Subject: Small coin-operated claw crane

Hello,

We place amusement machines in cafés, shops and family arcades, and supply other operators. We need a floor-standing, single-player, coin-operated claw crane that looks like a little market cart. We expect to take 600 a year, at about 650 euros each ex works.

It will stand in rows of cabinets 1,600 mm tall, so match that height within 25 mm. Keep it within 700 mm wide and 850 mm deep, mains cord apart, and under 65 kg so that two people can carry it. Small children play too: nothing they steer with may stand higher than 750 mm.

Prizes are soft toys and balls up to 120 mm across and 0.2 kg. The claw should cover at least 250 mm across and 225 mm front to back, and reach the prize floor everywhere in that field. From button to release we allow 15 s, at one game a minute, ten hours a day. The operator must be able to make the game easier or harder without changing parts.

Players lean and tug. Allow 200 N down on the controls, a 100 N push on the windows or on the lit sign at the top, and a 50 N pull on any sign lower on the front.

We supply two front-entry coin acceptors per machine: faces 60 x 120 mm, bodies 42 x 100 mm and 105 mm deep, four fixings on 50 x 108 mm. Takings of 800 coins must fit, behind two locks.

Mains is 110 to 230 V through an IEC 60320 C14 inlet, 80 W at most. The machine stands indoors, dry, at 5 to 35 °C, and must satisfy IEC 60335-2-82.

A sheet-metal and cabinet works will build it. Tooling for the whole machine may cost 40,000 euros, and two people with hand tools do the final assembly.

Regards

# The design

**What the game asks of the machine**

The hoist lifts a claw, which I estimate at 0.4 kg, and a 0.2 kg toy: 0.6 x 9.81 = 5.9 N. With a trolley of about 1.1 kg and a bridge of about 1.15 kg, the rails carry 2.85 kg, or 28 N. These are small loads. People load the cabinet far harder: 100 N on the top sign, 1,575 mm up, puts 117 N·m into the glazed case at its floor, 408 mm up.

**A soft-looking cart on a steel skeleton**

The cart needs flared sides, a ledge and a console. Folded steel would make it a box. An injection mould for a body 586 x 704 mm would take the whole tooling budget. I choose one rotomoulded polyethylene skin, 3.5 mm thick, with its openings routed afterwards. The process wants round edges and a tolerant wall, so the two lock cams that catch behind it get 0.5 mm of play.

Polyethylene creeps, so it must not carry the case. A welded plinth of 40 mm tube, four legs and two 6 mm bars do that. The case bolts pass the skin inside steel sleeves 3.5 mm long, and clamp steel to steel. The awning is seven hollow segments, 86 mm wide, from small moulds of the same kind.

The feet stand on four arms of 40 x 8 mm steel, welded under the plinth's corners: 0.36 m behind the middle and 0.32 m from it on the other sides. Straight under the corners they would let 72 N on the top sign tip the machine. When it is about to tip, two arms carry its 510 N, and each sees 255 x 127 / (40 x 8² / 6) = 76 MPa.

**Keeping a glass box square**

Bonded glass would brace the case, but a broken pane could not be changed on site. The panes therefore float in rubber channels, and the frame must be stiff by itself. Each post is a 40 mm aluminium extrusion with the glazing slots, a screw port and cable ducts in one section. Four posts a machine make 2,400 lengths a year, which justifies a die.

The posts' feet take about 117 / 4 = 29 N·m each if the roof gives no help. The floor tray is 1.5 mm sheet and would fold there, so a 6 mm plate is welded under each corner.

The three tall panes and the low one are 4 mm glass and weigh 13.1 kg. At 6 mm they would add 6.6 kg and could use up the whole mass margin. The side door has 3 mm acrylic, which is light on its pivots and can be laser cut round the lock.

**Moving the claw without precision parts**

Profile rails and toothed belts would place the claw within a tenth of a millimetre. Nobody needs that here, and the price cannot bear it. The bridge hangs by grooved wheels from two 8 mm stainless rods, and the trolley hangs likewise from two more. The whole 28 N on the middle of one 374 mm rod bends it 28 x 374³ / (48 x 193,000 x 201) = 0.8 mm.

Traction settles the wheels. Reaching 125 mm/s in 0.1 s takes 2.85 x 1.25 = 3.6 N. The driven pair carries about 14 N. Bare acetal at a friction of 0.2 gives 2.8 N and slips; polyurethane O-rings at about 0.45 give 6 N. The trolley needs 2.1 N and gets nearly 4 N. The motors could give 0.18 / 0.012 = 15 N, so the tyres are the limit, and a blocked bridge slips harmlessly. One shaft drives both front wheels of the bridge and keeps it square.

**Hoist and grip**

A telescopic mast would load the trolley and take height under the roof. A cord does neither, and its swing belongs to the game. On a 28 mm spool the load asks 5.9 x 0.0146 = 0.086 N·m of a motor rated at 0.18. All three motors are the same 100 rpm worm gear unit, and the worm holds without a brake. A sprung arm feels the cord go slack when the claw lands; a sprung tube works the top switch. Switches and time replace encoders.

A motor in the claw would set a position. A coil sets a force, and a knob can trim it. At 24 V and 24 ohm it draws 24 W. I estimate 1.2 to 1.5 N at each tip, so friction alone at 0.5 gives about 2 N against the toy's 1.96 N. The curved fingers must add the margin by reaching under it. Eight seconds a minute at 24 W averages 3.2 W, and a thermal cut-out guards a coil left on.

The second adjustment is the clear guard round the prize chute. Its upper part moves in 40 mm steps, with its top from 678 to 798 mm.

**Prizes out, coins in**

The chute is 136 x 140 mm clear, 2 mm less at the guard's bolt heads. The flap swings inward, so a prize lying behind it could jam it. The bin therefore runs 286 mm back, and a 120 mm ball at its rear lies clear.

Coins slide down a ramp at 32 degrees, steep enough for one lying flat, into a drawer in a steel tunnel. The drawer is 110 x 260 x 60 mm and holds about 1,000 coins. It sits behind the locked rear hatch and has its own lock.

**Sheet metal, turned parts and the few tools**

Brackets, trays and doors are laser-cut steel of 0.8 to 3 mm, bent at an inside radius of one thickness, with pressed-in studs where a nut could not be held. At these numbers wheels, spool and claw bodies are turned from bar. The two ornamental wheels get the one injection mould: 1,200 a year, cored to a 2.5 mm wall. Motors, switches, locks, butt hinges, lamps, supply and joystick are bought.

**Leads that move, mains that must not be touched**

Sixteen cores climb inside the rear left post to a socket. One loop hangs from there to the bridge and another on to the trolley; both plug in at each end. A coiled lead follows the claw. A flame-retardant hood covers inlet, supply and mains wires, and earth leads go to the floor pan, rear panel, hatch, case floor, coin door and control plate. The supply's M3 x 4 screws sit on 0.8 mm washers and enter 1.7 mm, short of the 2 mm allowed.

**Building and reaching it**

The frame comes first, then the supply and speaker, the skin, bin, circuit board, cash tunnel and console. The case is bolted on and glazed from above. The gantry is built on a bench, hung from the roof and lowered with it, so two people can do the work. The rear hatch serves the circuit board and the counters. For large gantry repairs or a new pane the awning comes off, then the roof. The deck leaves the same way, after the side door, its sill rail and keeper, and the harness socket and clip on the rear left post.

**Check against the brief**

- Height 1,602 mm (1,575 to 1,625), width 680 mm (at most 700), depth 783 mm (at most 850): met.
- Mass: estimated at 52 to 59 kg; to be weighed.
- Controls: stick top at 660 mm, below 750, met.
- Field 279 x 254 mm, for 250 x 225 asked: met. Open tips hang about 523 mm above the deck and the hoist gives 550 mm, so they reach it, but not over the chute and beside its guard: missed in a corner of about 140 x 160 mm. Can you accept that corner? A chute outside the field needs a larger case. At the far right the open fingers brush the door's sill rail, so only some 260 of the 279 mm are sure.
- Game time: about 12 s at rated speeds, to be timed.
- 120 mm prizes: chute, bin and flap pass them, but the open tips span only 100 mm and cannot reach under a firm 120 mm ball: missed for such balls. The fingers must open to more than 120 mm across the tips and be longer, as they end 55 mm below their pivots, short of such a ball's middle; their grip, and the field, which has only 10 mm to spare at the sill rail, must then be worked out anew. Holding 0.2 kg: to be tested; it needs full grip.
- Duty, at 5 to 35 °C: to be tested. The tyres are wear parts.
- Easier or harder play: met, by grip knob and guard.
- 200 N on the controls: to be tested; the polyethylene rim under the plate is the weak piece.
- 100 N on the windows: the machine stands, as at the top of the glass it tips at 510 x 0.32 / 1.38 = 118 N. Without the foot arms it would weigh 490 N, and the push would tip it above 490 x 0.232 / 100 = 1.14 m. A strip of glass as wide as its span sees 100 x 400 / 4 / (400 x 4² / 6) = 9 MPa; the channels and the door are to be tested.
- 100 N on the top sign: the machine stands, as it tips backward at about 510 x 0.36 / 1.575 = 117 N. Without the foot arms that would be 490 x 0.232 / 1.575 = 72 N. The sign's stay sees 100 x 96 / (63 x 3² / 6) = 102 MPa. Its rivet nuts in the awning, and a roof sway of about 8 mm, are to be tested.
- 50 N on the front sign: 25 x 146 / (26 x 3² / 6) = 94 MPa at each strap's stud hole; to be tested. A pull at the sign's lower edge makes it 25 x 207 / 39 = 133 MPa, just under the 140 that DC01 is sure of. The straps are 30 mm wide, as at 20 mm they would see 25 x 146 / (16 x 3² / 6) = about 150 MPa, above those 140.
- Acceptors: openings of 43 x 101 mm, fixings on 50 x 108 mm and 137 mm of room in the console for bodies 105 mm deep: met. C14 inlet, and a supply rated 110 to 230 V: met.
- 800 coins behind two locks: the drawer's volume suffices, but whether the coins heap up at its front is to be tested. The other locks are keyed alike, but the drawer's has a key of its own, or one key would open both.
- 80 W: lamps 23, coil 24, two motors 12 and electronics about 6 W come to some 75 W at the mains; to be measured.
- IEC 60335-2-82: to be tested. There is no emergency stop; the mains rocker cuts everything.
- Price and tooling: not costed; parts, labour and moulds must be priced against 650 and 40,000 euros before release. Rotomoulding, wheels on plain rods, one motor type and switches without encoders serve them.

The model that follows does not have the new fingers yet. They must be in it before release.

design.py (build123d, millimetres) builds the pieces and their assembly, and ends with product, the parts list, where each made piece names the folder of its shop programs. Its other words: bodies: what moves as one, the first standing still; joins: how the copies of a body hold; joints: a tree, each at 0 in the pose drawn; stops: copies that meet at the end of a range; loops: pins that close a linkage; couples: gears, screws, belts and cables; followers: pushed along until they touch; springs: their two ends; cables: drawn only; order: each copy with the way it comes from, and how far; show: about six seconds of the product at work; set: formed after fitting; along: threaded on before the wire is fixed; in_place: wound, tied or threaded where it sits; yearly: how many are made in a year; spec: the ratings, loads, sizes and flows of such a product; drives: what moves each axis; tools: tool points with their payload. Part 1 of 6:

FILE: design.py
"""Coin-operated mini claw crane, styled as a market cart."""

import functools
import math

from build123d import *


UP, DOWN, LEFT, RIGHT, FRONT, BACK = (0, 0, 1), (0, 0, -1), (-1, 0, 0), (1, 0, 0), (0, -1, 0), (0, 1, 0)
LOW, HIGH = (Align.CENTER, Align.CENTER, Align.MIN), (Align.CENTER, Align.CENTER, Align.MAX)
BOTH = (-1, 1)

# Stock and holes. Every sheet is bent at an inside radius of one thickness.
THIN, SHEET, PLATE, HEAVY, ACRYLIC = 0.8, 1.5, 2, 3, 3
CLEAR_M3, CLEAR_M4, CLEAR_M6, CLEAR_M8, SUNK_HEAD = 3.4, 4.5, 6.6, 8.5, 6.8
PILOT_SMALL, PILOT_TINY, BLIND_RIVET_HOLE = 2.3, 1.7, 3.3  # for tapping screws of 2.9 and 2.2, and blind rivets of 3.2
STANDOFF_HOLE, STANDOFF_L, STUD_HOLE, SPACER_L = 4.2, 8, 4, 30
TIE_HOLE, TIE_PITCH = 3.4, 10  # for cable ties
RIVET_NUT_HOLE, RIVET_NUT_HEAD, LEAD_GROMMET_HOLE = 6, 1, 10
SUNK_NUT_HEAD, HUB_NUT_HOLE, HUB_NUT_HEAD = 8.5, 11, 1.5  # the shell's rivet nuts, M4 countersunk and M8

# Base frame
PLINTH_W, PLINTH_D, PLINTH_Z, TUBE, TUBE_WALL, TUBE_R, VENT = 520, 504, 32, 40, 1.5, 3, 4
PLINTH_TOP = PLINTH_Z + TUBE
FOOT_D, FOOT_H, FOOT_STUD = 32, 14, 16
# The feet stand out on arms, so that a push on the top sign or the glass does not tip the machine.
FOOT_X, FOOT_YS, FOOT_ARM_L, FOOT_ARM_W, FOOT_ARM_T = 320, (-320, 360), 160, 40, 8
PLINTH_CORNERS = [(sx * (PLINTH_W - TUBE) / 2, sy * (PLINTH_D - TUBE) / 2) for sx in BOTH for sy in BOTH]
FEET = [(s * FOOT_X, y) for s in BOTH for y in FOOT_YS]
PAN_W, PAN_D = 468, 448
PAN_TOP = PLINTH_TOP + SHEET
LEG_W, LEG_D, LEG_X, LEG_Y, LEG_VENT_Z = 20, 30, 222, 150, 30
BAR_W, BAR_L, BAR_T, BAR_X = 40, 340, 6, 212
CASE_BOLT_X, CASE_BOLT_Y = 204, 120
CASE_BOLTS = [(sx * CASE_BOLT_X, sy * CASE_BOLT_Y) for sx in BOTH for sy in BOTH]

# Base shell. Rows are (height, half width, half depth) of the flats, which a radius of SHELL_ROUND wraps.
SHELL_TOP, SHELL_WALL, SHELL_ROUND, SHELL_BLEND = 408, 3.5, 12, 5
TUB_ROWS = [(PLINTH_TOP + SHELL_ROUND, 244, 233), (340, 273, 279)]
LEDGE_ROWS = [(316, 260, 262), (341, 281, 316), (362, 274, 290)]
STEP_ROWS = [(345, 262, 272), (SHELL_TOP - SHELL_ROUND, 244, 247)]
BAR_Z = SHELL_TOP - SHELL_WALL - BAR_T
CONSOLE_X, CONSOLE_W, CONSOLE_FRONT, CONSOLE_BACK, CONSOLE_TOP = 70, 236, -376, -235, 580
CONSOLE_CHIN, CONSOLE_ROOT, CONSOLE_EDGE, CONSOLE_CORNER = 370, (-290, 330), 7, 22
PAD_FOOT, PAD_H, PAD_EDGE = 78, 223, 8  # the raised faces round the prize opening and under the rear panel
PRIZE_X, PRIZE_PAD_Y, PRIZE_PAD_LEAN, PRIZE_PAD_W, PRIZE_PAD_R = -132, 266, 6.5, 204, 88
PRIZE_W, PRIZE_Z, PRIZE_H, PRIZE_R = 146, 112, 160, 68
REVEAL_W, REVEAL_Z, REVEAL_H, REVEAL_R, REVEAL_Y, REVEAL_EDGE = 168, 104, 178, 80, -256, 4.5  # the recess behind which the flap hangs
REVEAL_DEEP, REVEAL_DRAFT, REVEAL_FILL = 45, 2, 2.8
PAD_Y, REAR_PAD_W, REAR_PAD_R = 292, 404, 30
FLUTE_XS, FLUTE_R, FLUTE_DEEP, FLUTE_ZS = (77, 111, 145), 14, 5, (105, 275)
RIB_X, RIB_W, RIB_PROUD, RIB_H, RIB_R = 205, 42, 10, 220, 20
SHELL_TOP_OPENING, SHELL_FOOT_OPENING = (384, 400, 15), (472, 452, 4)
BAY_NEAR, BAY_FAR, BAY_R = 156, 232, 18  # the top opening's four bays take the case's corner plates
CONSOLE_OPENING, CONSOLE_NOTCH = (212, 76, 6), (108, 52)  # the notch takes the service panel
COIN_OPENING, COIN_OPENING_Z, COIN_TONGUE, DRIVER_HOLE = (162, 146, 4), 475, (34, 4), 12  # the tongue carries the hinge
HATCH_OPENING, HATCH_OPENING_X, INLET_OPENING = (260, 148, 4), -36, (52, 56, 4)
SIDE_LEAN = math.degrees(math.atan2(TUB_ROWS[1][1] - TUB_ROWS[0][1], TUB_ROWS[1][0] - TUB_ROWS[0][0]))
FRONT_LEAN = math.degrees(math.atan2(TUB_ROWS[1][2] - TUB_ROWS[0][2], TUB_ROWS[1][0] - TUB_ROWS[0][0]))

# Ornamental wheels
CART_D, CART_T, CART_WALL, CART_DRAFT, CART_Y, CART_Z = 224, 16, 2.5, 1.5, -70, 186
CART_SPOKES, CART_SPOKE_W, CART_RIM, CART_HUB, CART_BOSS_D, CART_BOSS_TOP = 6, 20, 22, 14, 38, 26

# Prize way and coin way
# The bin reaches so far back that a ball of 145, more than the chute passes, lies clear of the flap's swing.
LINER_LEFT, LINER_RIGHT, LINER_FRONT, LINER_BACK, LINER_TOP, LINER_FOOT = -210, -50, -276, 38, 396, 16
LINER_X = (LINER_LEFT + LINER_RIGHT) / 2
LINER_SCREWS = [(LINER_X - 45, LINER_BACK + 10), (LINER_X + 45, LINER_BACK + 10), (LINER_RIGHT + 10, -190)]
SENSOR_Y, SENSOR_Z, SENSOR_PITCH = -127, 345, 30
FLAP_W, FLAP_H, FLAP_PIN_Z, FLAP_BACK, FLAP_SWING, LINTEL_H, LINTEL_LIP = 152, 179, 287, -249, 127, 24, 24
HINGE_L, HINGE_W, HINGE_T, HINGE_K, HINGE_HX, HINGE_HY, HINGE_SPREAD = 40, 25, 1, 4.2, 7.5, 13, 45
# The cash box is a locked drawer in a steel tunnel, straight behind the hatch. It holds about 1000 coins.
CASH_X, CASH_W, CASH_D, CASH_H, CASH_Z, CASH_PLAY, CASH_SEAM = 30, 110, 260, 60, 119, 0.75, 0.4
CASH_BACK_H, CASH_LIP, CASH_LOCK_H, CASH_SLOT = 101, 24, 83, (56, 3.5, 1)
SHELF_H, SHELF_HALF, SHELF_FOOT, SHELF_STAND, SHELF_PASS = CASH_Z - PAN_TOP, CASH_W / 2 + CASH_PLAY, 16, (70, 186), 26
TUNNEL_H, TUNNEL_LAP = 103, 12
RAMP_W, RAMP_FLARE, RAMP_Y, RAMP_KNEE, RAMP_RUN, RAMP_SLOPE = 100, 70, -39, 112, 354, 32  # steep enough for a coin that lies flat
RAMP_FOOT, RAMP_LIP, RAMP_LEG_Y, RAMP_LEG_W = 24, 26, -185, 60
RAMP_SCREWS = [(CASH_X + s * 35, RAMP_Y - 13) for s in BOTH] + [(CASH_X, RAMP_LEG_Y - 13)]
CASH_FRONT = RAMP_Y + THIN / 2
SHELF_SCREWS = [(s * (SHELF_HALF - 9), y) for s in BOTH for y in (SHELF_STAND[0] + 12, SHELF_STAND[1] - 12)]
TUNNEL_RIVET_YS, TUNNEL_RIVET_Z = (25, CASH_D - 25), SHELF_H - 7

# Electrics on the floor pan
SUPPLY_AT, SUPPLY_SIZE, SUPPLY_HOLES = (143, 105), (129, 97, 30), (105, 77)
SUPPLY_SCREW_IN, SUPPLY_WASHER = 2, 0.8  # a washer under each head keeps the screws short of the supply's live parts
MAINS_W, MAINS_FRONT, MAINS_BACK, MAINS_H, MAINS_T, MAINS_FOOT = 104, 34, 286, 86, 2, 17  # a hood over all that carries mains
MAINS_STEP, MAINS_NOTCH, MAINS_SIDE_FOOT, MAINS_VENT = (222, 11), (190, 24, 9), (202, 30), (28, 3)
MAINS_SCREWS = [(SUPPLY_AT[0], MAINS_FRONT - 9), (SUPPLY_AT[0] + MAINS_W / 2 + 9, MAINS_SIDE_FOOT[0])]
BOARD_AT, BOARD_SIZE, BOARD_T = (-117, 113), (170, 110), 1.6
BOARD_FIXINGS = [(x, s * y) for x, y in ((-70, 38), (0, 50), (80, 50)) for s in BOTH]
BOARD_Z = PLINTH_TOP + STANDOFF_L
BOARD_PLUGS = {"power": (64, 47), "gantry": (-48, 47), "lamps": (-14, 47), "counters": (20, 47), "service": (-68, -24),
               "sensor": (-64, -47), "controls": (-28, -47), "display": (18, -47), "coins": (42, -47), "speaker": (66, -47)}
SPEAKER_AT, SPEAKER_W, SPEAKER_HOLES = (150, -110), 66, 53
EARTH_AT, COUNTER_AT, COUNTER_PITCH, COUNTER_Z, COUNTER_HOLES = (178, 200), (-85, 198), 48, 58, 34
BOND_AT = (175, -20)  # earth studs in the pan and, above it, in the case's floor
COUNTER_SCREWS = [(s * 35, 9) for s in BOTH]
STRIP_L, STRIP_W, STRIP_T, PLAQUE_STRIP_L, BASE_STRIP_L = 340, 10, 2.2, 102, 238
FRONT_LIGHT_AT, CEILING_LIGHT_Y, AWNING_LIGHT_Y = (90, -217), 150, 200
EARTH_TAG_L, EARTH_TAG_T = 15, 0.8
SUPPLY_STEP, SUPPLY_PITCH, COUNTER_SIZE, SENSOR_SIZE = (17, 8), 9.5, (25, 15, 45), (20, 16, 14)

# Rear panel
PANEL_W, PANEL_H, PANEL_Z = 370, 200, 190
PANEL_SCREWS = [(x, s * 91) for x in (-176, 0, 176) for s in BOTH]
HATCH_W, HATCH_H, HATCH_X, HATCH_GAP, HATCH_LOCK_X = 250, 160, -25, 1.5, 74
HATCH_PIN_X = HATCH_X - HATCH_W / 2
PANEL_EARTH_AT, HATCH_EARTH_AT = (8 - HATCH_PIN_X, 0), (HATCH_W / 2 - 20, 0)
INLET_X, INLET_Z, INLET_CUT, INLET_PITCH = 140, 130, (27.5, 47.5), 40  # IEC 60320 C14
INLET_T, INLET_DEEP, INLET_SOCKET_Y, ROCKER_Y, CONNECTOR_L, PLUG_D, PLUG_AT = 3, 24, -13.5, 14, 45, 36, (800, 227)
C14_OUTLINE = [(-12.3, -8.3), (12.3, -8.3), (12.3, 3.3), (7.3, 8.3), (-7.3, 8.3), (-12.3, 3.3)]

# Coin door and controls
COIN_W, COIN_H, COIN_R, COIN_RIM, COIN_Z = 176, 160, 18, 3, 472
ACCEPTOR_FACE, ACCEPTOR_BODY, ACCEPTOR_HOLES = (60, 120, 5), (42, 100, 105), (50, 108)
ACCEPTORS = [(s * 50, -10) for s in BOTH]
BOLT_NECK = 3.2  # the acceptors' square holes
COIN_LOCK_AT, COIN_FACE_SCREWS = (0, 62), [(s * 73, 64) for s in BOTH]
COIN_EARTH_AT, CHECK_AT, CHECK_ANCHOR_Z = (12, 0), (-7, 20), 505  # a wire rope holds the open door
CHECK_ANCHOR = (CONSOLE_X + CHECK_AT[0], CONSOLE_BACK, CHECK_ANCHOR_Z)
NECK_PIVOT, NECK_W, NECK_R0, NECK_R1, NECK_SWEEP, NECK_TOP = (12, 382), 46, 28.5, 35.5, 62, 54  # behind the door and above the floor
NECK_SCREW_X, NECK_SCREW_Z, YOKE_W, YOKE_SCREW_X, YOKE_SCREW_Z, YOKE_TOP = 11, 44, 51, 13, 15, 22
LOCK_D, LOCK_FLAT, LOCK_L, LOCK_HEAD, LOCK_PLUG, LOCK_SQUARE, LOCK_NUT, CAM_L, CAM_W, CAM_T = 16, 13.5, 16, 19, 11, 6, 2.5, 30, 13, 2
CAM_ROOT = LOCK_L + 0.2
CONTROL_W, CONTROL_D, CONTROL_BOW, CONTROL_Y = 222, 112, 18, -297
CONTROL_SCREWS = [(sx * 99, sy * 47) for sx in BOTH for sy in BOTH]
JOYSTICK_AT, JOYSTICK_HOLES, JOYSTICK_PIVOT, JOYSTICK_SHAFT, JOYSTICK_HOLE, BEZEL_D = (-72, 0), 52, 8, 56, 22, 44
KNOB_D, KNOB_H, JOYSTICK_TILT, JOYSTICK_DEEP = 30, 38, 12, 28
DISPLAY_AT, DISPLAY_HOLES, DISPLAY_WINDOW, DISPLAY_POST, DISPLAY_LEDGE = (9, -3), (70, 48), (58, 32), 10, 2  # LCD module 12864
BUTTON_AT, BUTTON_THREAD, BUTTON_D, BUTTON_TRAVEL = (73, 2), 24, 58, 3
DOME_D, DOME_Z, DOME_H, BUTTON_DEEP = 48, 5, 22.5, 42
# The service panel hangs behind the coin door, under the display: grip, menu, set and volume.
SERVICE_AT, SERVICE_W, SERVICE_H, SERVICE_FLANGE, SERVICE_PITCH = (10, 26.5, -48), 96, 66, 17, 24
SERVICE_STUDS, CONTROL_EARTH_AT = [(SERVICE_AT[0] + s * 35, SERVICE_AT[1] + 10) for s in BOTH], (72, 28)
POTS, KEYS = [[(s * k * SERVICE_PITCH, 0) for s in BOTH] for k in (1.5, 0.5)]
POT_BUSH, POT_TAB, POT_SHAFT_L, POT_FLAT, POT_LUG, POT_KNOB_DEEP = 7, 7.8, 20, 4.5, (17.5, -3.5), 13
KEY_THREAD, KEY_TRAVEL, KEY_DEEP, KEY_TAG_PITCH = 12, 1.5, 23, 5

# Glazed case
CASE, POST, POST_WALL, POST_R, BAND, ROOF_TOP = 466, 40, 1.5, 3, 30, 1396
BAND_SCREW_Z = 1386  # above the glass
POST_XY, POST_IN = (CASE - POST) / 2, CASE / 2 - POST
FLOOR_TOP, ROOF_UNDER = SHELL_TOP + SHEET, ROOF_TOP - SHEET
POST_L = ROOF_UNDER - FLOOR_TOP
POSTS = [(sx * POST_XY, sy * POST_XY) for sx in BOTH for sy in BOTH]
# A plate under each corner of the floor tray ties the post's foot to both bands, so that the case stands stiff.
CORNER_T, CORNER_REACH, CORNER_NOTCH, CORNER_R = 6, 41, (-20, -12), 16  # from the post's screw; the notch clears the chute
SLOT_W, SLOT_DEEP, SLOT_LIP, PORT, PORT_BOSS, PORT_TAP = 7, 10, 2, 6.8, 13, 18
GLASS, GASKET_WALL, GLASS_TOP, LOW_GLASS_TOP = 4, 1.5, 1378, 780
GLASS_XY, GLASS_Z = CASE / 2 - SLOT_LIP - SLOT_W / 2, FLOOR_TOP + GASKET_WALL
GLASS_PLAY, GASKET_GRIP, GASKET_PLAY, GASKET_LIP = 1, 0.3, 0.2, 3.5  # at each edge; how far a lip bends aside; beside the glass; a lip's length
GLASS_W = 2 * (POST_IN + SLOT_DEEP - GASKET_WALL - GLASS_PLAY)
DUCT, DUCT_EXIT_Z = (-POST_XY - 3, POST_XY - 12.5), 1205  # the gantry's cores climb in the rear left post
LAMP_DUCT, LAMP_EXIT_Z, LAMP_CONNECTOR_AT = (-DUCT[1], -DUCT[0]), 1380, (-160, 212)  # the lamps' lead takes its other duct
SOCKET_X, SOCKET_Z, CLIP_Z, CLIP_REACH, CLIP_T = -204, 1168, 1110, 11, 1.2
RISER_D, LOOP_D, TROLLEY_LOOP_D = 6.4, 7.5, 7  # 16 wrapped cores, and sheathed cables of 16 and 14
CHUTE_HOLE, CHUTE_HOLE_AT = (136, 142), (-122, -127)
FLOOR_WINDOWS = [((180, 350, 15), (60, 0)), ((115, 120, 15), (-107, 115))]  # lead to the electrics until the deck is laid
RAIL_TOP, RAIL_IN, RAIL_SCREW_XS, RAIL_SCREW_Z = 790, 199, (205, 215), 775
DOOR_FRONT, DOOR_BACK, DOOR_Z, DOOR_H, DOOR_DEEP, DOOR_PIVOT = -191, 190, RAIL_TOP + 0.8, 574, 14, (224, 181)
DOOR_Y, DOOR_MIDDLE = (DOOR_FRONT + DOOR_BACK) / 2, DOOR_Z + DOOR_H / 2
PIVOT_D, PIVOT_HOLE, PIVOT_BODY, PIVOT_L, PIVOT_TIP, PIVOT_TAP = 4, 4.2, 12, 29, 5, 11  # a plain pin above; below, a brass bush like the stay's
# A sliding stay ends the door's swing before the door meets the post.
DOOR_SWING, DOOR_STAY_AT, DOOR_STAY_L, DOOR_STAY_W, TRACK_X, TRACK_W = 95, (224.5, 61), 190, 11, 210, 6.5
EYE_BUSH, EYE_HOLE, EYE_FLANGE, SLIDER_D, SLIDER_NECK, STAY_BORE, STAY_PLAY = 6, 6.2, (10, 0.8), 12, 6.3, 4.1, 0.3
DOOR_STAY_Z = DOOR_Z + SHEET + EYE_FLANGE[1]
WINDOW_Y, WINDOW_W, WINDOW_H = 7, 298, 530
PANE_LAP, PANE_END_LAP, PANE_HOLE, PANE_NOTCH = 24, 10, 6, 28  # wide holes let the pane grow
RETAINER_W, RETAINER_L, RETAINER_GAP, RETAINER_PITCH = 16, 240, 44, 180
DOOR_LOCK_Y, DOOR_LOCK_Z, KEEPER_H, KEEPER_SCREW_X, KEEPER_PITCH = -159, 1076, 50, 207, 36
KEEPER_X = CASE / 2 - DOOR_DEEP - 0.2
DECK_HALF, DECK_TOP, NOTCH_X, NOTCH_Y = 222, 483, -46, -50
DECK_H = DECK_TOP - FLOOR_TOP
GUARD_T, GUARD_END, LOW_GUARD, HIGH_GUARD = 4, -221, (430, 630), (575, 798)
GUARD_COLUMNS, GUARD_ROW_Z, GUARD_ROWS, GUARD_PITCH = (-80, -190), 600, 5, 40
GUARD_FIX_Z, GUARD_FIX_XS, GUARD_FIX_YS = 452, (-90, -190), (-145, -200)

# Awning, marquee and plaque
BEARER_L, BEARER_W, BEARER_T, BEARER_Y = 532, 30, 4, 120
CLEAT_W, CLEAT_Y, CLEAT_SCREW_PITCH = 52, 243, 14  # behind the scallops
AWNING_Z = ROOF_TOP + BEARER_T + RIVET_NUT_HEAD
STRIPE_W, STRIPES, AWNING_HALF, AWNING_CROWN, AWNING_EAVE, AWNING_WALL, AWNING_EDGE = 86, 7, 320, 104, 50, 2.5, 9
SCALLOP_T, SCALLOP_DROP, EAVE_R, GABLE_R = 68, 66, 35, 54
STRIPE_XS = [(k - STRIPES // 2) * STRIPE_W for k in range(STRIPES)]
ARCH_R = ((AWNING_HALF - AWNING_EDGE) ** 2 + (AWNING_CROWN - AWNING_EAVE) ** 2) / (2 * (AWNING_CROWN - AWNING_EAVE)) + AWNING_EDGE
STAY_ANGLE, STAY_W, STAY_PITCH, STAY_ROWS, STAY_SAG, STAY_H = 13, 72, 36, 40, 0.12, 88
LEAD_ANGLE, LEAD_Y, LEAD_PASS, PLAQUE_LEAD_Z = 10.5, -176, 8, 40
MARQUEE_W, MARQUEE_H, MARQUEE_SIDE, MARQUEE_R, MARQUEE_BACK, MARQUEE_Z = 328, 130, 103, 24, -251, 1472
MARQUEE_WALL, MARQUEE_DRAFT, MARQUEE_FIX_ZS, MARQUEE_LEAD_Z = 2.4, 3, (24, 78), 100
MARQUEE_DEEP = MARQUEE_WALL + SPACER_L
MARQUEE_RIM = MARQUEE_DEEP - 0.5  # the face sits on its spacers, just clear of the trimmed rim
BULB_D, BULB_STEM, BULB_TAIL = 32, 12, 14
BULBS = [(s * x, z) for x, rows in ((28, (39, 100)), (83, (35, 93)), (138, (29, 83))) for z in rows for s in BOTH]
MARQUEE_SCREWS = [(s * 112, z) for z in (13, 105) for s in BOTH]
PLAQUE_W, PLAQUE_AT, PLAQUE_HOLES, EMBLEM_T = 122, (-137, -251, 1251), 104, 5
EMBLEM_OUTLINE = [(46, -44, 6), (46, -20, 6), (28, -20), (48, -8, 10), (52, 14, 10), (36, 30, 6), (24, 48, 6), (9, 49, 2), (9, 60, 3)]
EMBLEM_OPENING = [(12, -16, 3), (32, -4, 6), (30, 10, 6), (14, 20, 6)]
PLAQUE_LIGHT_Z, PLAQUE_WINDOW = -32, (80, 16, 3)  # lights the emblem from behind its bar
STRAP_W, STRAP_X, STRAP_STUD_Y = 30, 22, -220
BUFFER_Z, BUFFER_D, BUFFER_L = -47, 15, 20  # a push on the plaque goes into the glass

# Gantry
ROD_D, ROD_L, ROD_TAP, RAIL_X, RAIL_Z, BRIDGE_ROD_Z = 8, 374, 12, 202, 1294, 1243
HANGER_W, HANGER_FOOT, HANGER_PITCH, HANGER_STUD_IN = 24, 20, 12, 11
TREAD_D, WHEEL_D, RAIL_GROOVE, WHEEL_GAP, WHEEL_L, WHEEL_OUT = 24, 30, 8.5, 1.2, 16.8, 13
AXLE_RISE = (TREAD_D + ROD_D) / 2
# An O-ring of 18 x 3 is stretched into a bed that pinches it. It sinks 0.5 under the load, and the acetal stays 0.7 clear of the rod.
TYRE_BORE, TYRE_CORD, TYRE_GROOVE, DRIVE_FLOOR_D = 19.2, 2.9, 2.7, 22.6
SHAFT_D, SHAFT_BORE, BUSH_D, BUSH_L, BUSH_FLANGE = 6, 6.05, 8, 4, 1
IDLER_L, IDLER_GAP, IDLER_BORE, WHEEL_BOSS, WHEEL_BOSS_L = 19.6, 0.2, 6.1, 12, 0.8
BELT_D, BELT_PITCH_D, BELT_SPAN, BELT_OUT, BELT_GROOVE, BELT_RIM, BELT_SLOPE = 3, 24, 79, 5, 3.5, 26, 27
PULLEY_GAP, PULLEY_L = 2, 8
PEG_L, PEG_D, PEG_GAP = 20, 8, 1.3  # keeps the wheels on their rod
PEG_DROP = (ROD_D + PEG_D) / 2 + PEG_GAP
BRIDGE_Y, WHEEL_BASE, BRIDGE_LOW, BRIDGE_HIGH = -118, 90, -23, 122
BRIDGE_HALF = (WHEEL_BASE + WHEEL_D) / 2
SHAFT_UP = RAIL_Z + AXLE_RISE - BRIDGE_ROD_Z
Y_MOTOR_AT = (BELT_SPAN * math.cos(math.radians(BELT_SLOPE)) - WHEEL_BASE / 2, SHAFT_UP + BELT_SPAN * math.sin(math.radians(BELT_SLOPE)))
Y_SWITCH_UP, Y_LEAD_HOLE, CONDUIT_D, GROMMET_HOLE = 97, (34, 37), 8, 12
BRIDGE_TIES, TROLLEY_TIE_AT = [(s * 8, -12) for s in BOTH], (-30, 6)
CONNECTOR_SIZE, CONNECTOR_PITCH, BRIDGE_CONNECTOR_AT, TROLLEY_CONNECTOR_AT = (22, 10, 9), 30, (0, 18), (-30, 22)
MOTOR_BOX, MOTOR_END, MOTOR_CAN, MOTOR_OUT, MOTOR_FLAT, MOTOR_HOLE = (46, 32, 25), 14.5, (24.4, 31), 14, 5.5, 11
MOTOR_HOLES = [(x, y) for x in (-25, 8) for y in (-9, 9)]
MOTOR_FIXINGS, MOTOR_TAG = [MOTOR_HOLES[1], MOTOR_HOLES[2]], (-70.5, 8, -12.5)
SWITCH_SIZE, SWITCH_PITCH, SWITCH_BELOW, SWITCH_FREE, SWITCH_PRESSED = (19.8, 10.2, 6.4), 9.5, 2.9, 11.4, 8.7
SWITCH_TAGS, SWITCH_TAG_L = (-8, 0.8, 8), 6.4
LEVER_PIN, LEVER_L, LEVER_W, LEVER_LIFT = (-8.6, 7.6), 16, 3.6, 12.5

# Trolley. Places on its plates count from where the cord leaves the lower edge.
CORD_X, TROLLEY_FRONT, TROLLEY_Z, CORD_OUT, CORD_D = -128, -138, 1160, 7, 1.2
TROLLEY_LEFT, TROLLEY_RIGHT, TROLLEY_H, COVER_GAP, COVER_SIDE_H = -54, 39, 112, 0.4, 68
TROLLEY_DEEP = SPACER_L + 2 * HEAVY
ROD_UP = BRIDGE_ROD_Z - TROLLEY_Z
BRIDGE_ROD_YS = (TROLLEY_FRONT - WHEEL_OUT, TROLLEY_FRONT + TROLLEY_DEEP + WHEEL_OUT)
AXLES = [(-38, ROD_UP + AXLE_RISE), (23, ROD_UP + AXLE_RISE)]
X_MOTOR_AT, SPOOL_AT = (AXLES[1][0], AXLES[1][1] - BELT_SPAN), (-35, 59)
FACE_PEG_AT, REAR_PEG_AT = [(x, ROD_UP - PEG_DROP) for x in (7, -7)]
FACE_LEAD_HOLE, REAR_LEAD_HOLE = (27, 14), (-38, 42)
TROLLEY_SPACERS, COVER_SPACERS = [(-49, 5), (33, 41), (-7, 86)], [(-32, 8), (33, 30)]
SPOOL_CORE, SPOOL_RIM, SPOOL_L, SPOOL_CHEEK, KNOT_AT = 28, 35, 10, 1.5, (-15.2, 0)
SHEAVE_R, SHEAVE_D, SHEAVE_L, SHEAVE_W, SHEAVE_HUB, SHEAVE_BORE, SHEAVE_GROOVE = 7, 17.5, 9.6, 6, 8, 4.1, 3.5
TOP_SHEAVE_AT, SLACK_SHEAVE_AT = (-SHEAVE_R, 100), (-3 * SHEAVE_R, 30)
ARM_PIVOT, ARM_TAIL, ARM_POST, SPRING_POST, ARM_OUT, ARM_SWING = (10, 51), (29, 57), (-44, 32), (-44, 8), 0.8, 8.5
ARM_STOP = (SPOOL_AT[0] - MOTOR_FIXINGS[0][0], SPOOL_AT[1] - MOTOR_FIXINGS[0][1])  # the head of a motor screw
ARM_TAIL_R, SLACK_SPRING_L = 3, ARM_POST[1] - SPRING_POST[1] - 2
BLOCK_W, BLOCK_Y, BLOCK_H, BLOCK_PITCH = 24, 6, 12, 16
STOP_D, STOP_END_D, STOP_BORE, STOP_COLLAR, STOP_TRAVEL, DISC_D, DISC_T = 6, 5, 3, (13, 3), 2.6, 22, 4
TOP_SWITCH_AT = (11, BLOCK_Y + BLOCK_H + STOP_COLLAR[1] + SWITCH_FREE)
SLACK_SWITCH_AT = (22, ARM_TAIL[1] + ARM_TAIL_R + SWITCH_FREE)
COVER_LEFT, COVER_RIGHT = TROLLEY_LEFT - COVER_GAP - THIN, TROLLEY_RIGHT + COVER_GAP + THIN
X_SWITCHES_AT = [(COVER_LEFT + SWITCH_PRESSED, 85.5), (COVER_RIGHT - SWITCH_PRESSED, 85.5)]

# Claw. Heights count down from the top of its cap.
CLAW_Z, CLAW_D, CLAW_BORE, CLAW_DROP, GRIP_STROKE = 1153, 32, 28, 550, 14
NOSE_D, NOSE_H, CAP_RIM, CAP_SPIGOT, CAP_SCREW_Z, LEAD_HOLE_R, LEAD_HOLE_D = 14, 8, 3, 8, -15, 10.5, 4
HOUSING_L, HOUSING_FLOOR = 57, 8
HOUSING_TOP = -NOSE_H - CAP_RIM
BOBBIN_L, BOBBIN_TUBE, BOBBIN_CHEEK, COIL_D = HOUSING_L - HOUSING_FLOOR - CAP_SPIGOT, 16, 2, 27.4
# The plunger's tapered nose is drawn into a pole under the cap: 7.5 N open, 13 N at half stroke, 18 N shut.
# It hangs on a step in the bobbin, for steel resting on steel would hold it open.
# A plastic bush keeps the stem in the middle of the floor's bore, so that the flux does not drag it aside.
PLUNGER_D, STEM_D, STEM_L, STEM_TAP, STEM_GAP, STEM_PLAY, STEP_H, SHIM_T = 13, 12, 28, 9, 0.5, 0.06, 4, 0.5
POLE_L, TAPER_L, TAPER_BASE, TAPER_TIP, TAPER_GAP = 10, 12, 11.5, 7, 0.25
PLUNGER_Z, PLUNGER_L = HOUSING_TOP - HOUSING_L + HOUSING_FLOOR, BOBBIN_L - POLE_L + TAPER_L - GRIP_STROKE - SHIM_T
COLLAR_D, COLLAR_H, COLLAR_Z, LUG_R, SPIDER_H, SPIDER_ARM, ROOT_R = 39, 8, -36, 24.5, 6, 9, 12
SPIDER_Z = PLUNGER_Z - STEM_L - SPIDER_H / 2
FINGER_ANGLES, FINGER_T, FINGER_PLAY, PIN_HOLE, RIVET_SEAT, EYE_D, LINK_W = (30, 150, 270), 3, 0.15, 4.5, 3.1, 8, 7
PIN_BUSH_D = 4.4  # each rivet closes on a spacer bush, round which the eye turns
KNEE, FINGER_BOW, FINGER_TIP, FINGER_W, FINGER_SWING = (19, 10), (44, -15), (38, -55), 5, 37.5
LINK_RUN = Vector(ROOT_R + KNEE[0] - LUG_R, 0, SPIDER_Z + KNEE[1] - COLLAR_Z)
LINK_GRIP = FINGER_T + 2 * (FINGER_PLAY + SHEET)


def at(point, z=UP, x=None):
    """A place whose z points the given way; on an upright face its y points up."""
    return Plane(point, x_dir=x or (RIGHT if abs(Vector(z).Z) > 0.99 else Vector(UP).cross(Vector(z))), z_dir=z).location


def spot(frame, x=0, y=0, z=0):
    return tuple(round(v, 3) for v in (frame * Pos(x, y, z)).position)


def heading(frame, way=UP):
    return tuple(round(v, 5) + 0 for v in (frame * Pos(way)).position - frame.position)


def grid(middle, across, along=None):
    return [(middle[0] + sx * across / 2, middle[1] + sy * (along or across) / 2) for sx in BOTH for sy in BOTH]


def rounded(*corners):
    """A closed outline through corners (x, y) or (x, y, radius)."""
    with BuildSketch() as outline:
        Polygon(*[c[:2] for c in corners], align=None)
        for x, y, radius in (c for c in corners if len(c) > 2):
            fillet(outline.vertices().sort_by_distance((x, y, 0))[0], radius)
    return outline.sketch


def bent(t, *points):
    """The section of a strip of thickness t, bent along a middle line through the points."""
    points = [Vector(p) for p in points]
    runs = [(b - a).normalized() for a, b in zip(points, points[1:])]
    sides = {1: [], -1: []}
    for point, before, after in zip(points, [runs[0], *runs], [*runs, runs[-1]]):
        mitre = Vector(UP).cross(before + after) / (1 + before.dot(after))
        turn = before.cross(after).Z
        for side, corners in sides.items():
            corner = point + mitre * (side * t / 2)
            corners.append((corner.X, corner.Y, t if turn * side > 0 else 2 * t) if abs(turn) > 1e-6 else (corner.X, corner.Y))
    return rounded(*sides[-1], *sides[1][::-1])


def flange(edge, out, rise, length, height, t):
    """Adds a square flange. edge: the middle of the line where the flat's outer face ends; height: outside."""
    with BuildSketch() as bend:
        with Locations((0, 2 * t)):
            Circle(2 * t)
            Circle(t, mode=Mode.SUBTRACT)
        Rectangle(2 * t, 2 * t, align=(Align.MIN, Align.MIN), mode=Mode.INTERSECT)
        with Locations((t, 2 * t)):
            Rectangle(t, height - 2 * t, align=(Align.MIN, Align.MIN))
    extrude(Plane(edge, x_dir=out, z_dir=Vector(out).cross(Vector(rise))) * bend.sketch, length / 2, both=True)


def holes(d, points, axis=UP, reach=6):
    """Cuts holes that reach so far to each side of the points."""
    with Locations(*[at((*p, 0)[:3], axis) for p in points]):
        Cylinder(d / 2, 2 * reach, mode=Mode.SUBTRACT)


def window(size, place, reach=6):
    """Cuts an opening of (width, height, corner radius)."""
    with BuildSketch() as opening:
        RectangleRounded(*size)
    extrude(place * opening.sketch, reach, both=True, mode=Mode.SUBTRACT)


def lock_hole(place):
    """Cuts the double-D hole of a 16 mm cam lock."""
    with BuildSketch() as hole:
        Circle(LOCK_D / 2 + 0.1)
        Rectangle(2 * LOCK_D, LOCK_FLAT + 0.2, mode=Mode.INTERSECT)
    extrude(place * hole.sketch, 6, both=True, mode=Mode.SUBTRACT)


def turned(*profile):
    """Adds a body of revolution about z through (radius, height) corners."""
    revolve(Plane.XZ * rounded(*profile), Axis.Z)


def groove(floor_r, z, width):
    """Turns a round-bottomed groove."""
    with BuildSketch() as section:
        with Locations((floor_r + width, z)):
            SlotOverall(2 * width, width)
    revolve(Plane.XZ * section.sketch, Axis.Z, mode=Mode.SUBTRACT)


def sleeve(outer, inner, length):
    with BuildPart() as part:
        Cylinder(outer / 2, length, align=LOW)
        Cylinder(inner / 2, length, align=LOW, mode=Mode.SUBTRACT)
    return part.part


def switch_holes(middle, along=(1, 0)):
    return [(middle[0] + s * along[0] * SWITCH_PITCH / 2, middle[1] + s * along[1] * SWITCH_PITCH / 2) for s in BOTH]


def tie_holes(middle):
    return [(middle[0] + s * TIE_PITCH / 2, middle[1]) for s in BOTH]


def hinge_holes(side):
    """One leaf's holes for a pair of hinges: (across the pin, along it)."""
    return [(side * HINGE_HX, a * HINGE_SPREAD + b * HINGE_HY) for a in BOTH for b in BOTH]


def side_wall(side):
    """Where an ornamental wheel lies on the leaning side of the shell."""
    (z0, half, _), lean = TUB_ROWS[0], math.radians(SIDE_LEAN)
    x = half + (CART_Z - z0) * math.tan(lean) + SHELL_ROUND / math.cos(lean)
    return at((side * x, CART_Y, CART_Z), (side * math.cos(lean), 0, -math.sin(lean)))


def front_wall(x, z, proud):
    """A place so far before the leaning front of the shell."""
    (z0, _, half), lean = TUB_ROWS[0], math.radians(FRONT_LEAN)
    y = half + (z - z0) * math.tan(lean) + (SHELL_ROUND + proud) / math.cos(lean)
    return at((x, -y, z), (0, -math.cos(lean), -math.sin(lean)))


def slider_y(swing):
    """Where the door stay's slider stands in its track when the door is so far open."""
    eye = Vector(DOOR_PIVOT) + (Vector(DOOR_STAY_AT) - DOOR_PIVOT).rotate(Axis.Z, swing)
    return eye.Y - math.sqrt(DOOR_STAY_L ** 2 - (eye.X - TRACK_X) ** 2)


def on_arch(angle, x=0):
    """A place on top of an awning segment, so many degrees before its crown."""
    return Pos(x, 0, AWNING_CROWN - ARCH_R) * Rot(angle, 0, 0) * Pos(0, 0, ARCH_R)


SUPPLY_SCREWS = grid(SUPPLY_AT, *SUPPLY_HOLES[::-1])
BOARD_SCREWS = [(BOARD_AT[0] + x, BOARD_AT[1] + y) for x, y in BOARD_FIXINGS]
SPEAKER_SCREWS = grid(SPEAKER_AT, SPEAKER_HOLES)
BRACKET_SCREWS = [(COUNTER_AT[0] + x, COUNTER_AT[1] + y) for x, y in COUNTER_SCREWS]
CASH_SCREWS = [(CASH_X + x, CASH_FRONT + y) for x, y in SHELF_SCREWS]
JOYSTICK_STANDOFFS, DISPLAY_STANDOFFS = grid(JOYSTICK_AT, JOYSTICK_HOLES), grid(DISPLAY_AT, *DISPLAY_HOLES)
ACCEPTOR_SCREWS = [p for middle in ACCEPTORS for p in grid(middle, *ACCEPTOR_HOLES)]
STRAP_STUDS = [(PLAQUE_AT[0] + s * STRAP_X, STRAP_STUD_Y) for s in BOTH]
CLEAT_NUTS = grid((0, 0), STAY_PITCH, 2 * CLEAT_Y)
STAY_SEATS = [on_arch(STAY_ANGLE, x) * Pos(0, y, -STAY_SAG) for x, y in grid((0, 0), STAY_PITCH, STAY_ROWS)]
STAY_BOLTS = [(s * STAY_PITCH / 2, z) for z in MARQUEE_FIX_ZS for s in BOTH]
HANGER_STUDS = [(sx * RAIL_X + k * HANGER_PITCH / 2, sy * (ROD_L / 2 - HANGER_STUD_IN)) for sx in BOTH for sy in BOTH for k in BOTH]
STRIPE_SCREWS = [(x, s * BEARER_Y) for x in STRIPE_XS for s in BOTH]
Y_SWITCHES_AT = [(s * (BRIDGE_HALF - SWITCH_PRESSED), Y_SWITCH_UP) for s in BOTH]
Y_MOTOR_SCREWS = [(Y_MOTOR_AT[0] + x, Y_MOTOR_AT[1] - y) for x, y in MOTOR_FIXINGS]
X_MOTOR_SCREWS = [(X_MOTOR_AT[0] + x, X_MOTOR_AT[1] - y) for x, y in MOTOR_FIXINGS]
Z_MOTOR_SCREWS = [(SPOOL_AT[0] - x, SPOOL_AT[1] - y) for x, y in MOTOR_FIXINGS]
BLOCK_SCREWS = [(s * BLOCK_PITCH / 2, BLOCK_Y + BLOCK_H / 2) for s in BOTH]
BRIDGE_CONNECTOR_SCREWS, TROLLEY_CONNECTOR_SCREWS = [[(x + s * CONNECTOR_PITCH / 2, y) for s in BOTH] for x, y in (BRIDGE_CONNECTOR_AT, TROLLEY_CONNECTOR_AT)]
Y_SWITCH_SCREWS = [p for middle in Y_SWITCHES_AT for p in switch_holes(middle, (0, 1))]
X_SWITCH_SCREWS = [p for middle in X_SWITCHES_AT for p in switch_holes(middle, (0, 1))]
Z_SWITCH_SCREWS = switch_holes(TOP_SWITCH_AT) + switch_holes(SLACK_SWITCH_AT)
HARNESS_EXIT, LAMP_EXIT = (-POST / 2, -DUCT[0] - POST_XY, DUCT_EXIT_Z - FLOOR_TOP), (LAMP_DUCT[1] - POST_XY, -POST / 2, LAMP_EXIT_Z - FLOOR_TOP)
CLIP_PILOT, *SOCKET_PILOTS = [(-POST / 2, -SOCKET_X - POST_XY, z - FLOOR_TOP) for z in (CLIP_Z, SOCKET_Z - CONNECTOR_PITCH / 2, SOCKET_Z + CONNECTOR_PITCH / 2)]
RETAINERS = [(DOOR_Y - y, z - DOOR_MIDDLE) for y, z in grid((WINDOW_Y, DOOR_LOCK_Z), WINDOW_W + PANE_LAP, RETAINER_L + RETAINER_GAP)]
PANE_STUDS = [(x, y + s * RETAINER_PITCH / 2) for x, y in RETAINERS for s in BOTH]
RAIL_SCREWS, KEEPER_SCREWS = [(x, RAIL_SCREW_Z) for x in RAIL_SCREW_XS], [(KEEPER_SCREW_X, DOOR_LOCK_Z + s * KEEPER_PITCH / 2) for s in BOTH]
REAR_POST_PILOTS = [(x - POST_XY, -POST / 2, z - FLOOR_TOP) for x, z in RAIL_SCREWS]
FRONT_POST_PILOTS = [(-POST / 2, x - POST_XY, z - FLOOR_TOP) for x, z in RAIL_SCREWS + KEEPER_SCREWS]
YOKE_SCREWS = [(CONSOLE_X + s * YOKE_SCREW_X, CONSOLE_FRONT, NECK_PIVOT[1] + YOKE_SCREW_Z) for s in BOTH]


# ---- Base frame: a weldment, powder coated black


def plinth_tube(length):
    with BuildPart() as tube:
        with BuildSketch(Plane.YZ):
            RectangleRounded(TUBE, TUBE, TUBE_R)
            RectangleRounded(TUBE - 2 * TUBE_WALL, TUBE - 2 * TUBE_WALL, TUBE_R - TUBE_WALL, mode=Mode.SUBTRACT)
        extrude(amount=length / 2, both=True)
        mitred = rounded((-length / 2 - 5, -TUBE / 2 - 5), (length / 2 + 5, -TUBE / 2 - 5), (length / 2 - TUBE - 5, TUBE / 2 + 5), (TUBE + 5 - length / 2, TUBE / 2 + 5))
        extrude(mitred, TUBE, both=True, mode=Mode.INTERSECT)
        holes(VENT, [(0, TUBE / 2, 0)], BACK)
    return tube.part


def make_plinth_long_tube():
    return plinth_tube(PLINTH_W)


def make_plinth_short_tube():
    return plinth_tube(PLINTH_D)


def make_foot_arm():
    """Its foot stands under the origin; the other end laps under the plinth's corner."""
    with BuildPart() as arm:
        with BuildSketch():
            SlotCenterPoint((FOOT_ARM_L / 2, 0), (0, 0), FOOT_ARM_W)
        extrude(amount=FOOT_ARM_T)
        holes(11, [(0, 0)], reach=2 * FOOT_ARM_T)  # room for the foot's stud
    return arm.part


def make_foot_boss():
    with BuildPart() as boss:
        Cylinder(FOOT_D / 2, PLINTH_Z - FOOT_ARM_T - FOOT_H, align=LOW)
        chamfer(boss.edges().group_by(Axis.Z)[-1], 0.5)
        Hole(5)  # M10
    return boss.part


def make_floor_pan():
    with BuildPart() as pan:
        with BuildSketch():
            RectangleRounded(PAN_W, PAN_D, 5)
            with Locations(SPEAKER_AT):
                with GridLocations(8, 0, 5, 1):
                    SlotOverall(40, 4, rotation=90, mode=Mode.SUBTRACT)  # lets the sound out and cool air in
        extrude(amount=SHEET)
        holes(CLEAR_M3, SUPPLY_SCREWS + RAMP_SCREWS + CASH_SCREWS + BRACKET_SCREWS)
        holes(STANDOFF_HOLE, BOARD_SCREWS)
        holes(PILOT_SMALL, SPEAKER_SCREWS + LINER_SCREWS + MAINS_SCREWS)
        holes(STUD_HOLE, [EARTH_AT, BOND_AT])
    return pan.part


def make_leg():
    with BuildPart() as leg:
        with BuildSketch():
            RectangleRounded(LEG_W, LEG_D, TUBE_R)
            RectangleRounded(LEG_W - 2 * TUBE_WALL, LEG_D - 2 * TUBE_WALL, TUBE_R - TUBE_WALL, mode=Mode.SUBTRACT)
        extrude(amount=BAR_Z - PAN_TOP)
        holes(VENT, [(0, LEG_D / 2, LEG_VENT_Z)], BACK)
    return leg.part


def make_top_bar():
    with BuildPart() as bar:
        Box(BAR_W, BAR_L, BAR_T, align=LOW)
        holes(6, [(CASE_BOLT_X - BAR_X, s * CASE_BOLT_Y) for s in BOTH], reach=BAR_T)  # M6
    return bar.part


# ---- Base shell: one rotomoulded skin. Each body takes the inset of the face that it gives, 0 or the wall.


def shell_tier(rows, inset):
    with BuildPart() as tier:
        for z, half_w, half_d in rows:
            with BuildSketch(Plane.XY.offset(z)):
                Rectangle(2 * half_w, 2 * half_d)
        loft(ruled=True)
        offset(amount=SHELL_ROUND - inset)
    return tier.part


def console_body(inset):
    front, back, top = CONSOLE_FRONT + CONSOLE_EDGE, CONSOLE_BACK - CONSOLE_EDGE, CONSOLE_TOP - CONSOLE_EDGE
    with BuildPart() as console:
        with BuildSketch(Plane.YZ.offset(CONSOLE_X)):
            Polygon((back, top), (front, top), (front, CONSOLE_CHIN), CONSOLE_ROOT, (back, CONSOLE_ROOT[1]), align=None)
        extrude(amount=CONSOLE_W / 2 - CONSOLE_EDGE, both=True)
        fillet([e for e in console.edges() if e.center().Y < CONSOLE_ROOT[0] - 1 and e.center().Z < top - 1], CONSOLE_CORNER - CONSOLE_EDGE)
        offset(amount=CONSOLE_EDGE - inset)
    return console.part


def shell_pad(face, width, height, top_r, inset):
    """A round-edged block that stands out of the leaning wall; face is a place on its front, at the height of its foot."""
    half, top = width / 2 - PAD_EDGE, height - PAD_EDGE
    with BuildPart() as pad:
        outline = rounded((-half, PAD_EDGE), (half, PAD_EDGE), (half, top, top_r - PAD_EDGE), (-half, top, top_r - PAD_EDGE))
        extrude(face * Pos(0, 0, -PAD_EDGE) * outline, 70, dir=heading(face, DOWN))
        offset(amount=PAD_EDGE - inset)
    return pad.part


def shell_flute(x, inset):
    """A round-ended groove in the leaning front."""
    foot, top = [front_wall(x, z, FLUTE_R - FLUTE_DEEP) for z in FLUTE_ZS]
    with BuildPart() as flute:
        with Locations(foot * Rot(0, -90, 0) * Rot(-90, 0, 0)):
            length = (top.position - foot.position).length
            Cylinder(FLUTE_R + inset, length, align=LOW)
            with Locations((0, 0, 0), (0, 0, length)):
                Sphere(FLUTE_R + inset)
    return flute.part


def arch(width, height, top_r, foot_r, inset=0):
    half = width / 2 - inset
    return rounded((-half, inset, foot_r), (half, inset, foot_r), (half, height - inset, top_r - inset), (-half, height - inset, top_r - inset))


def shell_reveal(inset):
    """The arched recess in the raised face, from its mouth inward; the prize opening is routed in its upright floor."""
    flare = REVEAL_DEEP / 2 * math.tan(math.radians(REVEAL_DRAFT))
    with BuildPart() as reveal:
        extrude(arch(REVEAL_W, REVEAL_H, REVEAL_R, REVEAL_EDGE, REVEAL_EDGE - flare), REVEAL_DEEP, dir=UP, taper=REVEAL_DRAFT)
        offset(amount=REVEAL_EDGE + inset)
    return reveal.part


def creases(body):
    """The hollow edges of a body."""
    normals = {}
    for face in body.faces():
        for edge in face.edges():
            normals.setdefault(edge, []).append(face.normal_at(edge @ 0.5))
    return [edge for edge, n in normals.items() if n[0].get_angle(n[-1]) > 10 and body.is_inside(edge @ 0.5 + (n[0] - n[-1]).normalized() * 0.3)]


@functools.cache
def shell_body(inset):
    lean = math.radians(PRIZE_PAD_LEAN)
    prize_face = at((PRIZE_X, -PRIZE_PAD_Y, PAD_FOOT), (0, -math.cos(lean), -math.sin(lean)))
    with BuildPart() as body:
        add(shell_tier(TUB_ROWS, inset))
        add(shell_pad(prize_face, PRIZE_PAD_W, PAD_H, PRIZE_PAD_R, inset))
        add(shell_pad(front_wall(RIB_X, PAD_FOOT, RIB_PROUD), RIB_W, RIB_H, RIB_R, inset))
        add(shell_pad(at((0, PAD_Y, PAD_FOOT), BACK), REAR_PAD_W, PAD_H, REAR_PAD_R, inset))
        add(shell_tier(LEDGE_ROWS, inset))
        add(shell_tier(STEP_ROWS, inset))
        add(console_body(inset))
        fillet(creases(body.solid()), SHELL_BLEND + inset)
        add(at((PRIZE_X, REVEAL_Y - REVEAL_EDGE - REVEAL_DEEP, REVEAL_Z), BACK) * shell_reveal(inset), mode=Mode.SUBTRACT)
        rim = next(f for f in body.faces().filter_by(Plane(prize_face)) if f.inner_wires())
        fillet(rim.inner_wires()[0].edges(), REVEAL_FILL if inset else REVEAL_EDGE)  # inside, the melt fills the corner
        for x in FLUTE_XS:
            add(shell_flute(x, inset), mode=Mode.SUBTRACT)
    return body.part


def shell_openings():
    """What is routed out of the skin: a place on its outside, and an outline."""
    def oblong(size, *more):
        (w, h), r = (size[0] / 2, size[1] / 2), size[2]
        return rounded((w, h, r), *[c for c in more if c[1] > 0], (-w, h, r), (-w, -h, r), *[c for c in more if c[1] < 0], (w, -h, r))

    left, right = [SERVICE_AT[0] + s * CONSOLE_NOTCH[0] / 2 for s in BOTH]
    edge, sill, (tongue, rise) = CONSOLE_OPENING[1] / 2, -COIN_OPENING[1] / 2, COIN_TONGUE
    console = oblong(CONSOLE_OPENING, (right, edge, 4), (right, CONSOLE_NOTCH[1], 4), (left, CONSOLE_NOTCH[1], 4), (left, edge, 4))
    coin = oblong(COIN_OPENING, (-tongue / 2 - rise, sill, 4), (-tongue / 2, sill + rise, 4), (tongue / 2, sill + rise, 4), (tongue / 2 + rise, sill, 4))
    bay = [(SHELL_TOP_OPENING[0] / 2, BAY_NEAR, 4), (BAY_FAR, BAY_NEAR, BAY_R), (BAY_FAR, BAY_FAR, BAY_R), (BAY_NEAR, BAY_FAR, BAY_R), (BAY_NEAR, SHELL_TOP_OPENING[1] / 2, 4)]
    top = rounded(*[(sx * x, sy * y, r) for sx, sy in ((1, 1), (-1, 1), (-1, -1), (1, -1)) for x, y, r in bay[::sx * sy]])
    return {"opening under the controls": (at((CONSOLE_X, CONTROL_Y, CONSOLE_TOP)), console),
            "opening under the case": (at((0, 0, SHELL_TOP)), top),
            "opening round the floor pan": (at((0, 0, PLINTH_TOP), DOWN), oblong(SHELL_FOOT_OPENING)),
            "opening behind the coin door": (at((CONSOLE_X, CONSOLE_FRONT, COIN_OPENING_Z), FRONT), coin),
            "prize opening": (at((PRIZE_X, REVEAL_Y, PRIZE_Z), FRONT), arch(PRIZE_W, PRIZE_H, PRIZE_R, 6)),
            "opening behind the hatch": (at((HATCH_OPENING_X, PAD_Y, PANEL_Z), BACK), oblong(HATCH_OPENING)),
            "opening round the inlet": (at((INLET_X, PAD_Y, INLET_Z), BACK), oblong(INLET_OPENING))}


SHELL_CUT = SHELL_WALL + 0.5

PANEL_NUTS = [at((x, PAD_Y, PANEL_Z + z), BACK) for x, z in PANEL_SCREWS]
CONTROL_NUTS = [at((CONSOLE_X + x, CONTROL_Y + y, CONSOLE_TOP)) for x, y in CONTROL_SCREWS]
SHELL_HOLES = {CLEAR_M8: [at((x, y, SHELL_TOP)) for x, y in CASE_BOLTS],
               HUB_NUT_HOLE: [side_wall(s) for s in BOTH],
               CLEAR_M4: [at(CHECK_ANCHOR, BACK)],
               DRIVER_HOLE: [at((CONSOLE_X + s * NECK_SCREW_X, CONSOLE_BACK, NECK_PIVOT[1] + NECK_SCREW_Z), BACK) for s in BOTH]}  # for the hinge's nuts; the case covers them
SHELL_SUNK_HOLES = {(CLEAR_M3, SUNK_HEAD): [at(p, FRONT) for p in YOKE_SCREWS], (RIVET_NUT_HOLE, SUNK_NUT_HEAD): PANEL_NUTS + CONTROL_NUTS}


def make_base_shell():
    with BuildPart() as shell:
        add(shell_body(0))
        add(shell_body(SHELL_WALL), mode=Mode.SUBTRACT)
        for place, outline in shell_openings().values():
            extrude(place * outline, SHELL_CUT, both=True, mode=Mode.SUBTRACT)
        for d, places in SHELL_HOLES.items():
            with Locations(*places):
                Cylinder(d / 2, 2 * SHELL_CUT, mode=Mode.SUBTRACT)
        for (d, head), places in SHELL_SUNK_HOLES.items():
            with Locations(*places):
                CounterSinkHole(d / 2, head / 2, depth=SHELL_CUT, counter_sink_angle=90)
    return shell.part


def cart_wheel_face(inset):
    """The wheel's face: a disc with six three-cornered windows between its spokes."""
    with BuildSketch() as opening:
        Circle(CART_D / 2 - CART_RIM)
        apex = CART_SPOKE_W / 2 / math.sin(math.pi / CART_SPOKES)
        reach = CART_D * math.tan(math.pi / CART_SPOKES)
        Polygon((apex, 0), (apex + CART_D, -reach), (apex + CART_D, reach), align=None, mode=Mode.INTERSECT)
        fillet(opening.vertices(), 4)
        if inset:
            offset(amount=inset)
    with BuildSketch() as face:
        Circle(CART_D / 2 - inset)
        with PolarLocations(0, CART_SPOKES, 90):
            add(opening.sketch, mode=Mode.SUBTRACT)
    return face.sketch


def drafted(face, height, radius):
    """A face drawn up with draft on its outline and in its windows, and rounded at the top."""
    with BuildPart() as body:
        extrude(Face(face.outer_wire()), height, dir=UP, taper=CART_DRAFT)
        for wire in face.inner_wires():
            slope = height * math.tan(math.radians(CART_DRAFT))
            extrude(Pos(0, 0, height) * Face(wire.offset_2d(slope)), height, dir=DOWN, taper=CART_DRAFT, mode=Mode.SUBTRACT)
        fillet(body.faces().sort_by(Axis.Z)[-1].edges(), radius)
    return body.part


@functools.cache
def cart_wheel_body(inset=0):
    """The spoked disc with the boss at its hub: the outside, or the room that is cored out behind."""
    edge = 1 if inset else CART_WALL
    with BuildPart() as body:
        add(drafted(cart_wheel_face(inset).face(), CART_T - inset, edge))
        extrude(Face(Wire.make_circle(CART_BOSS_D / 2 - inset)), CART_BOSS_TOP - inset, dir=UP, taper=CART_DRAFT)
        fillet(body.faces().sort_by(Axis.Z)[-1].edges(), edge + 1.5)
        fillet(creases(body.solid()), 1.2)
    return body.part


def make_cart_wheel():
    with BuildPart() as wheel:
        add(cart_wheel_body())
        add(cart_wheel_body(CART_WALL), mode=Mode.SUBTRACT)
        with Locations((0, 0, HUB_NUT_HEAD)):
            Cone(CART_HUB / 2, CART_HUB / 2 + 0.4, CART_BOSS_TOP - CART_WALL - HUB_NUT_HEAD, align=LOW)  # stands on the rivet nut's head
        fillet(wheel.edges(Select.LAST).filter_by(GeomType.CIRCLE).group_by(Axis.Z)[-1], 1)
        Cone(CLEAR_M8 / 2 + 0.25, CLEAR_M8 / 2, CART_BOSS_TOP, align=LOW, mode=Mode.SUBTRACT)
    return wheel.part
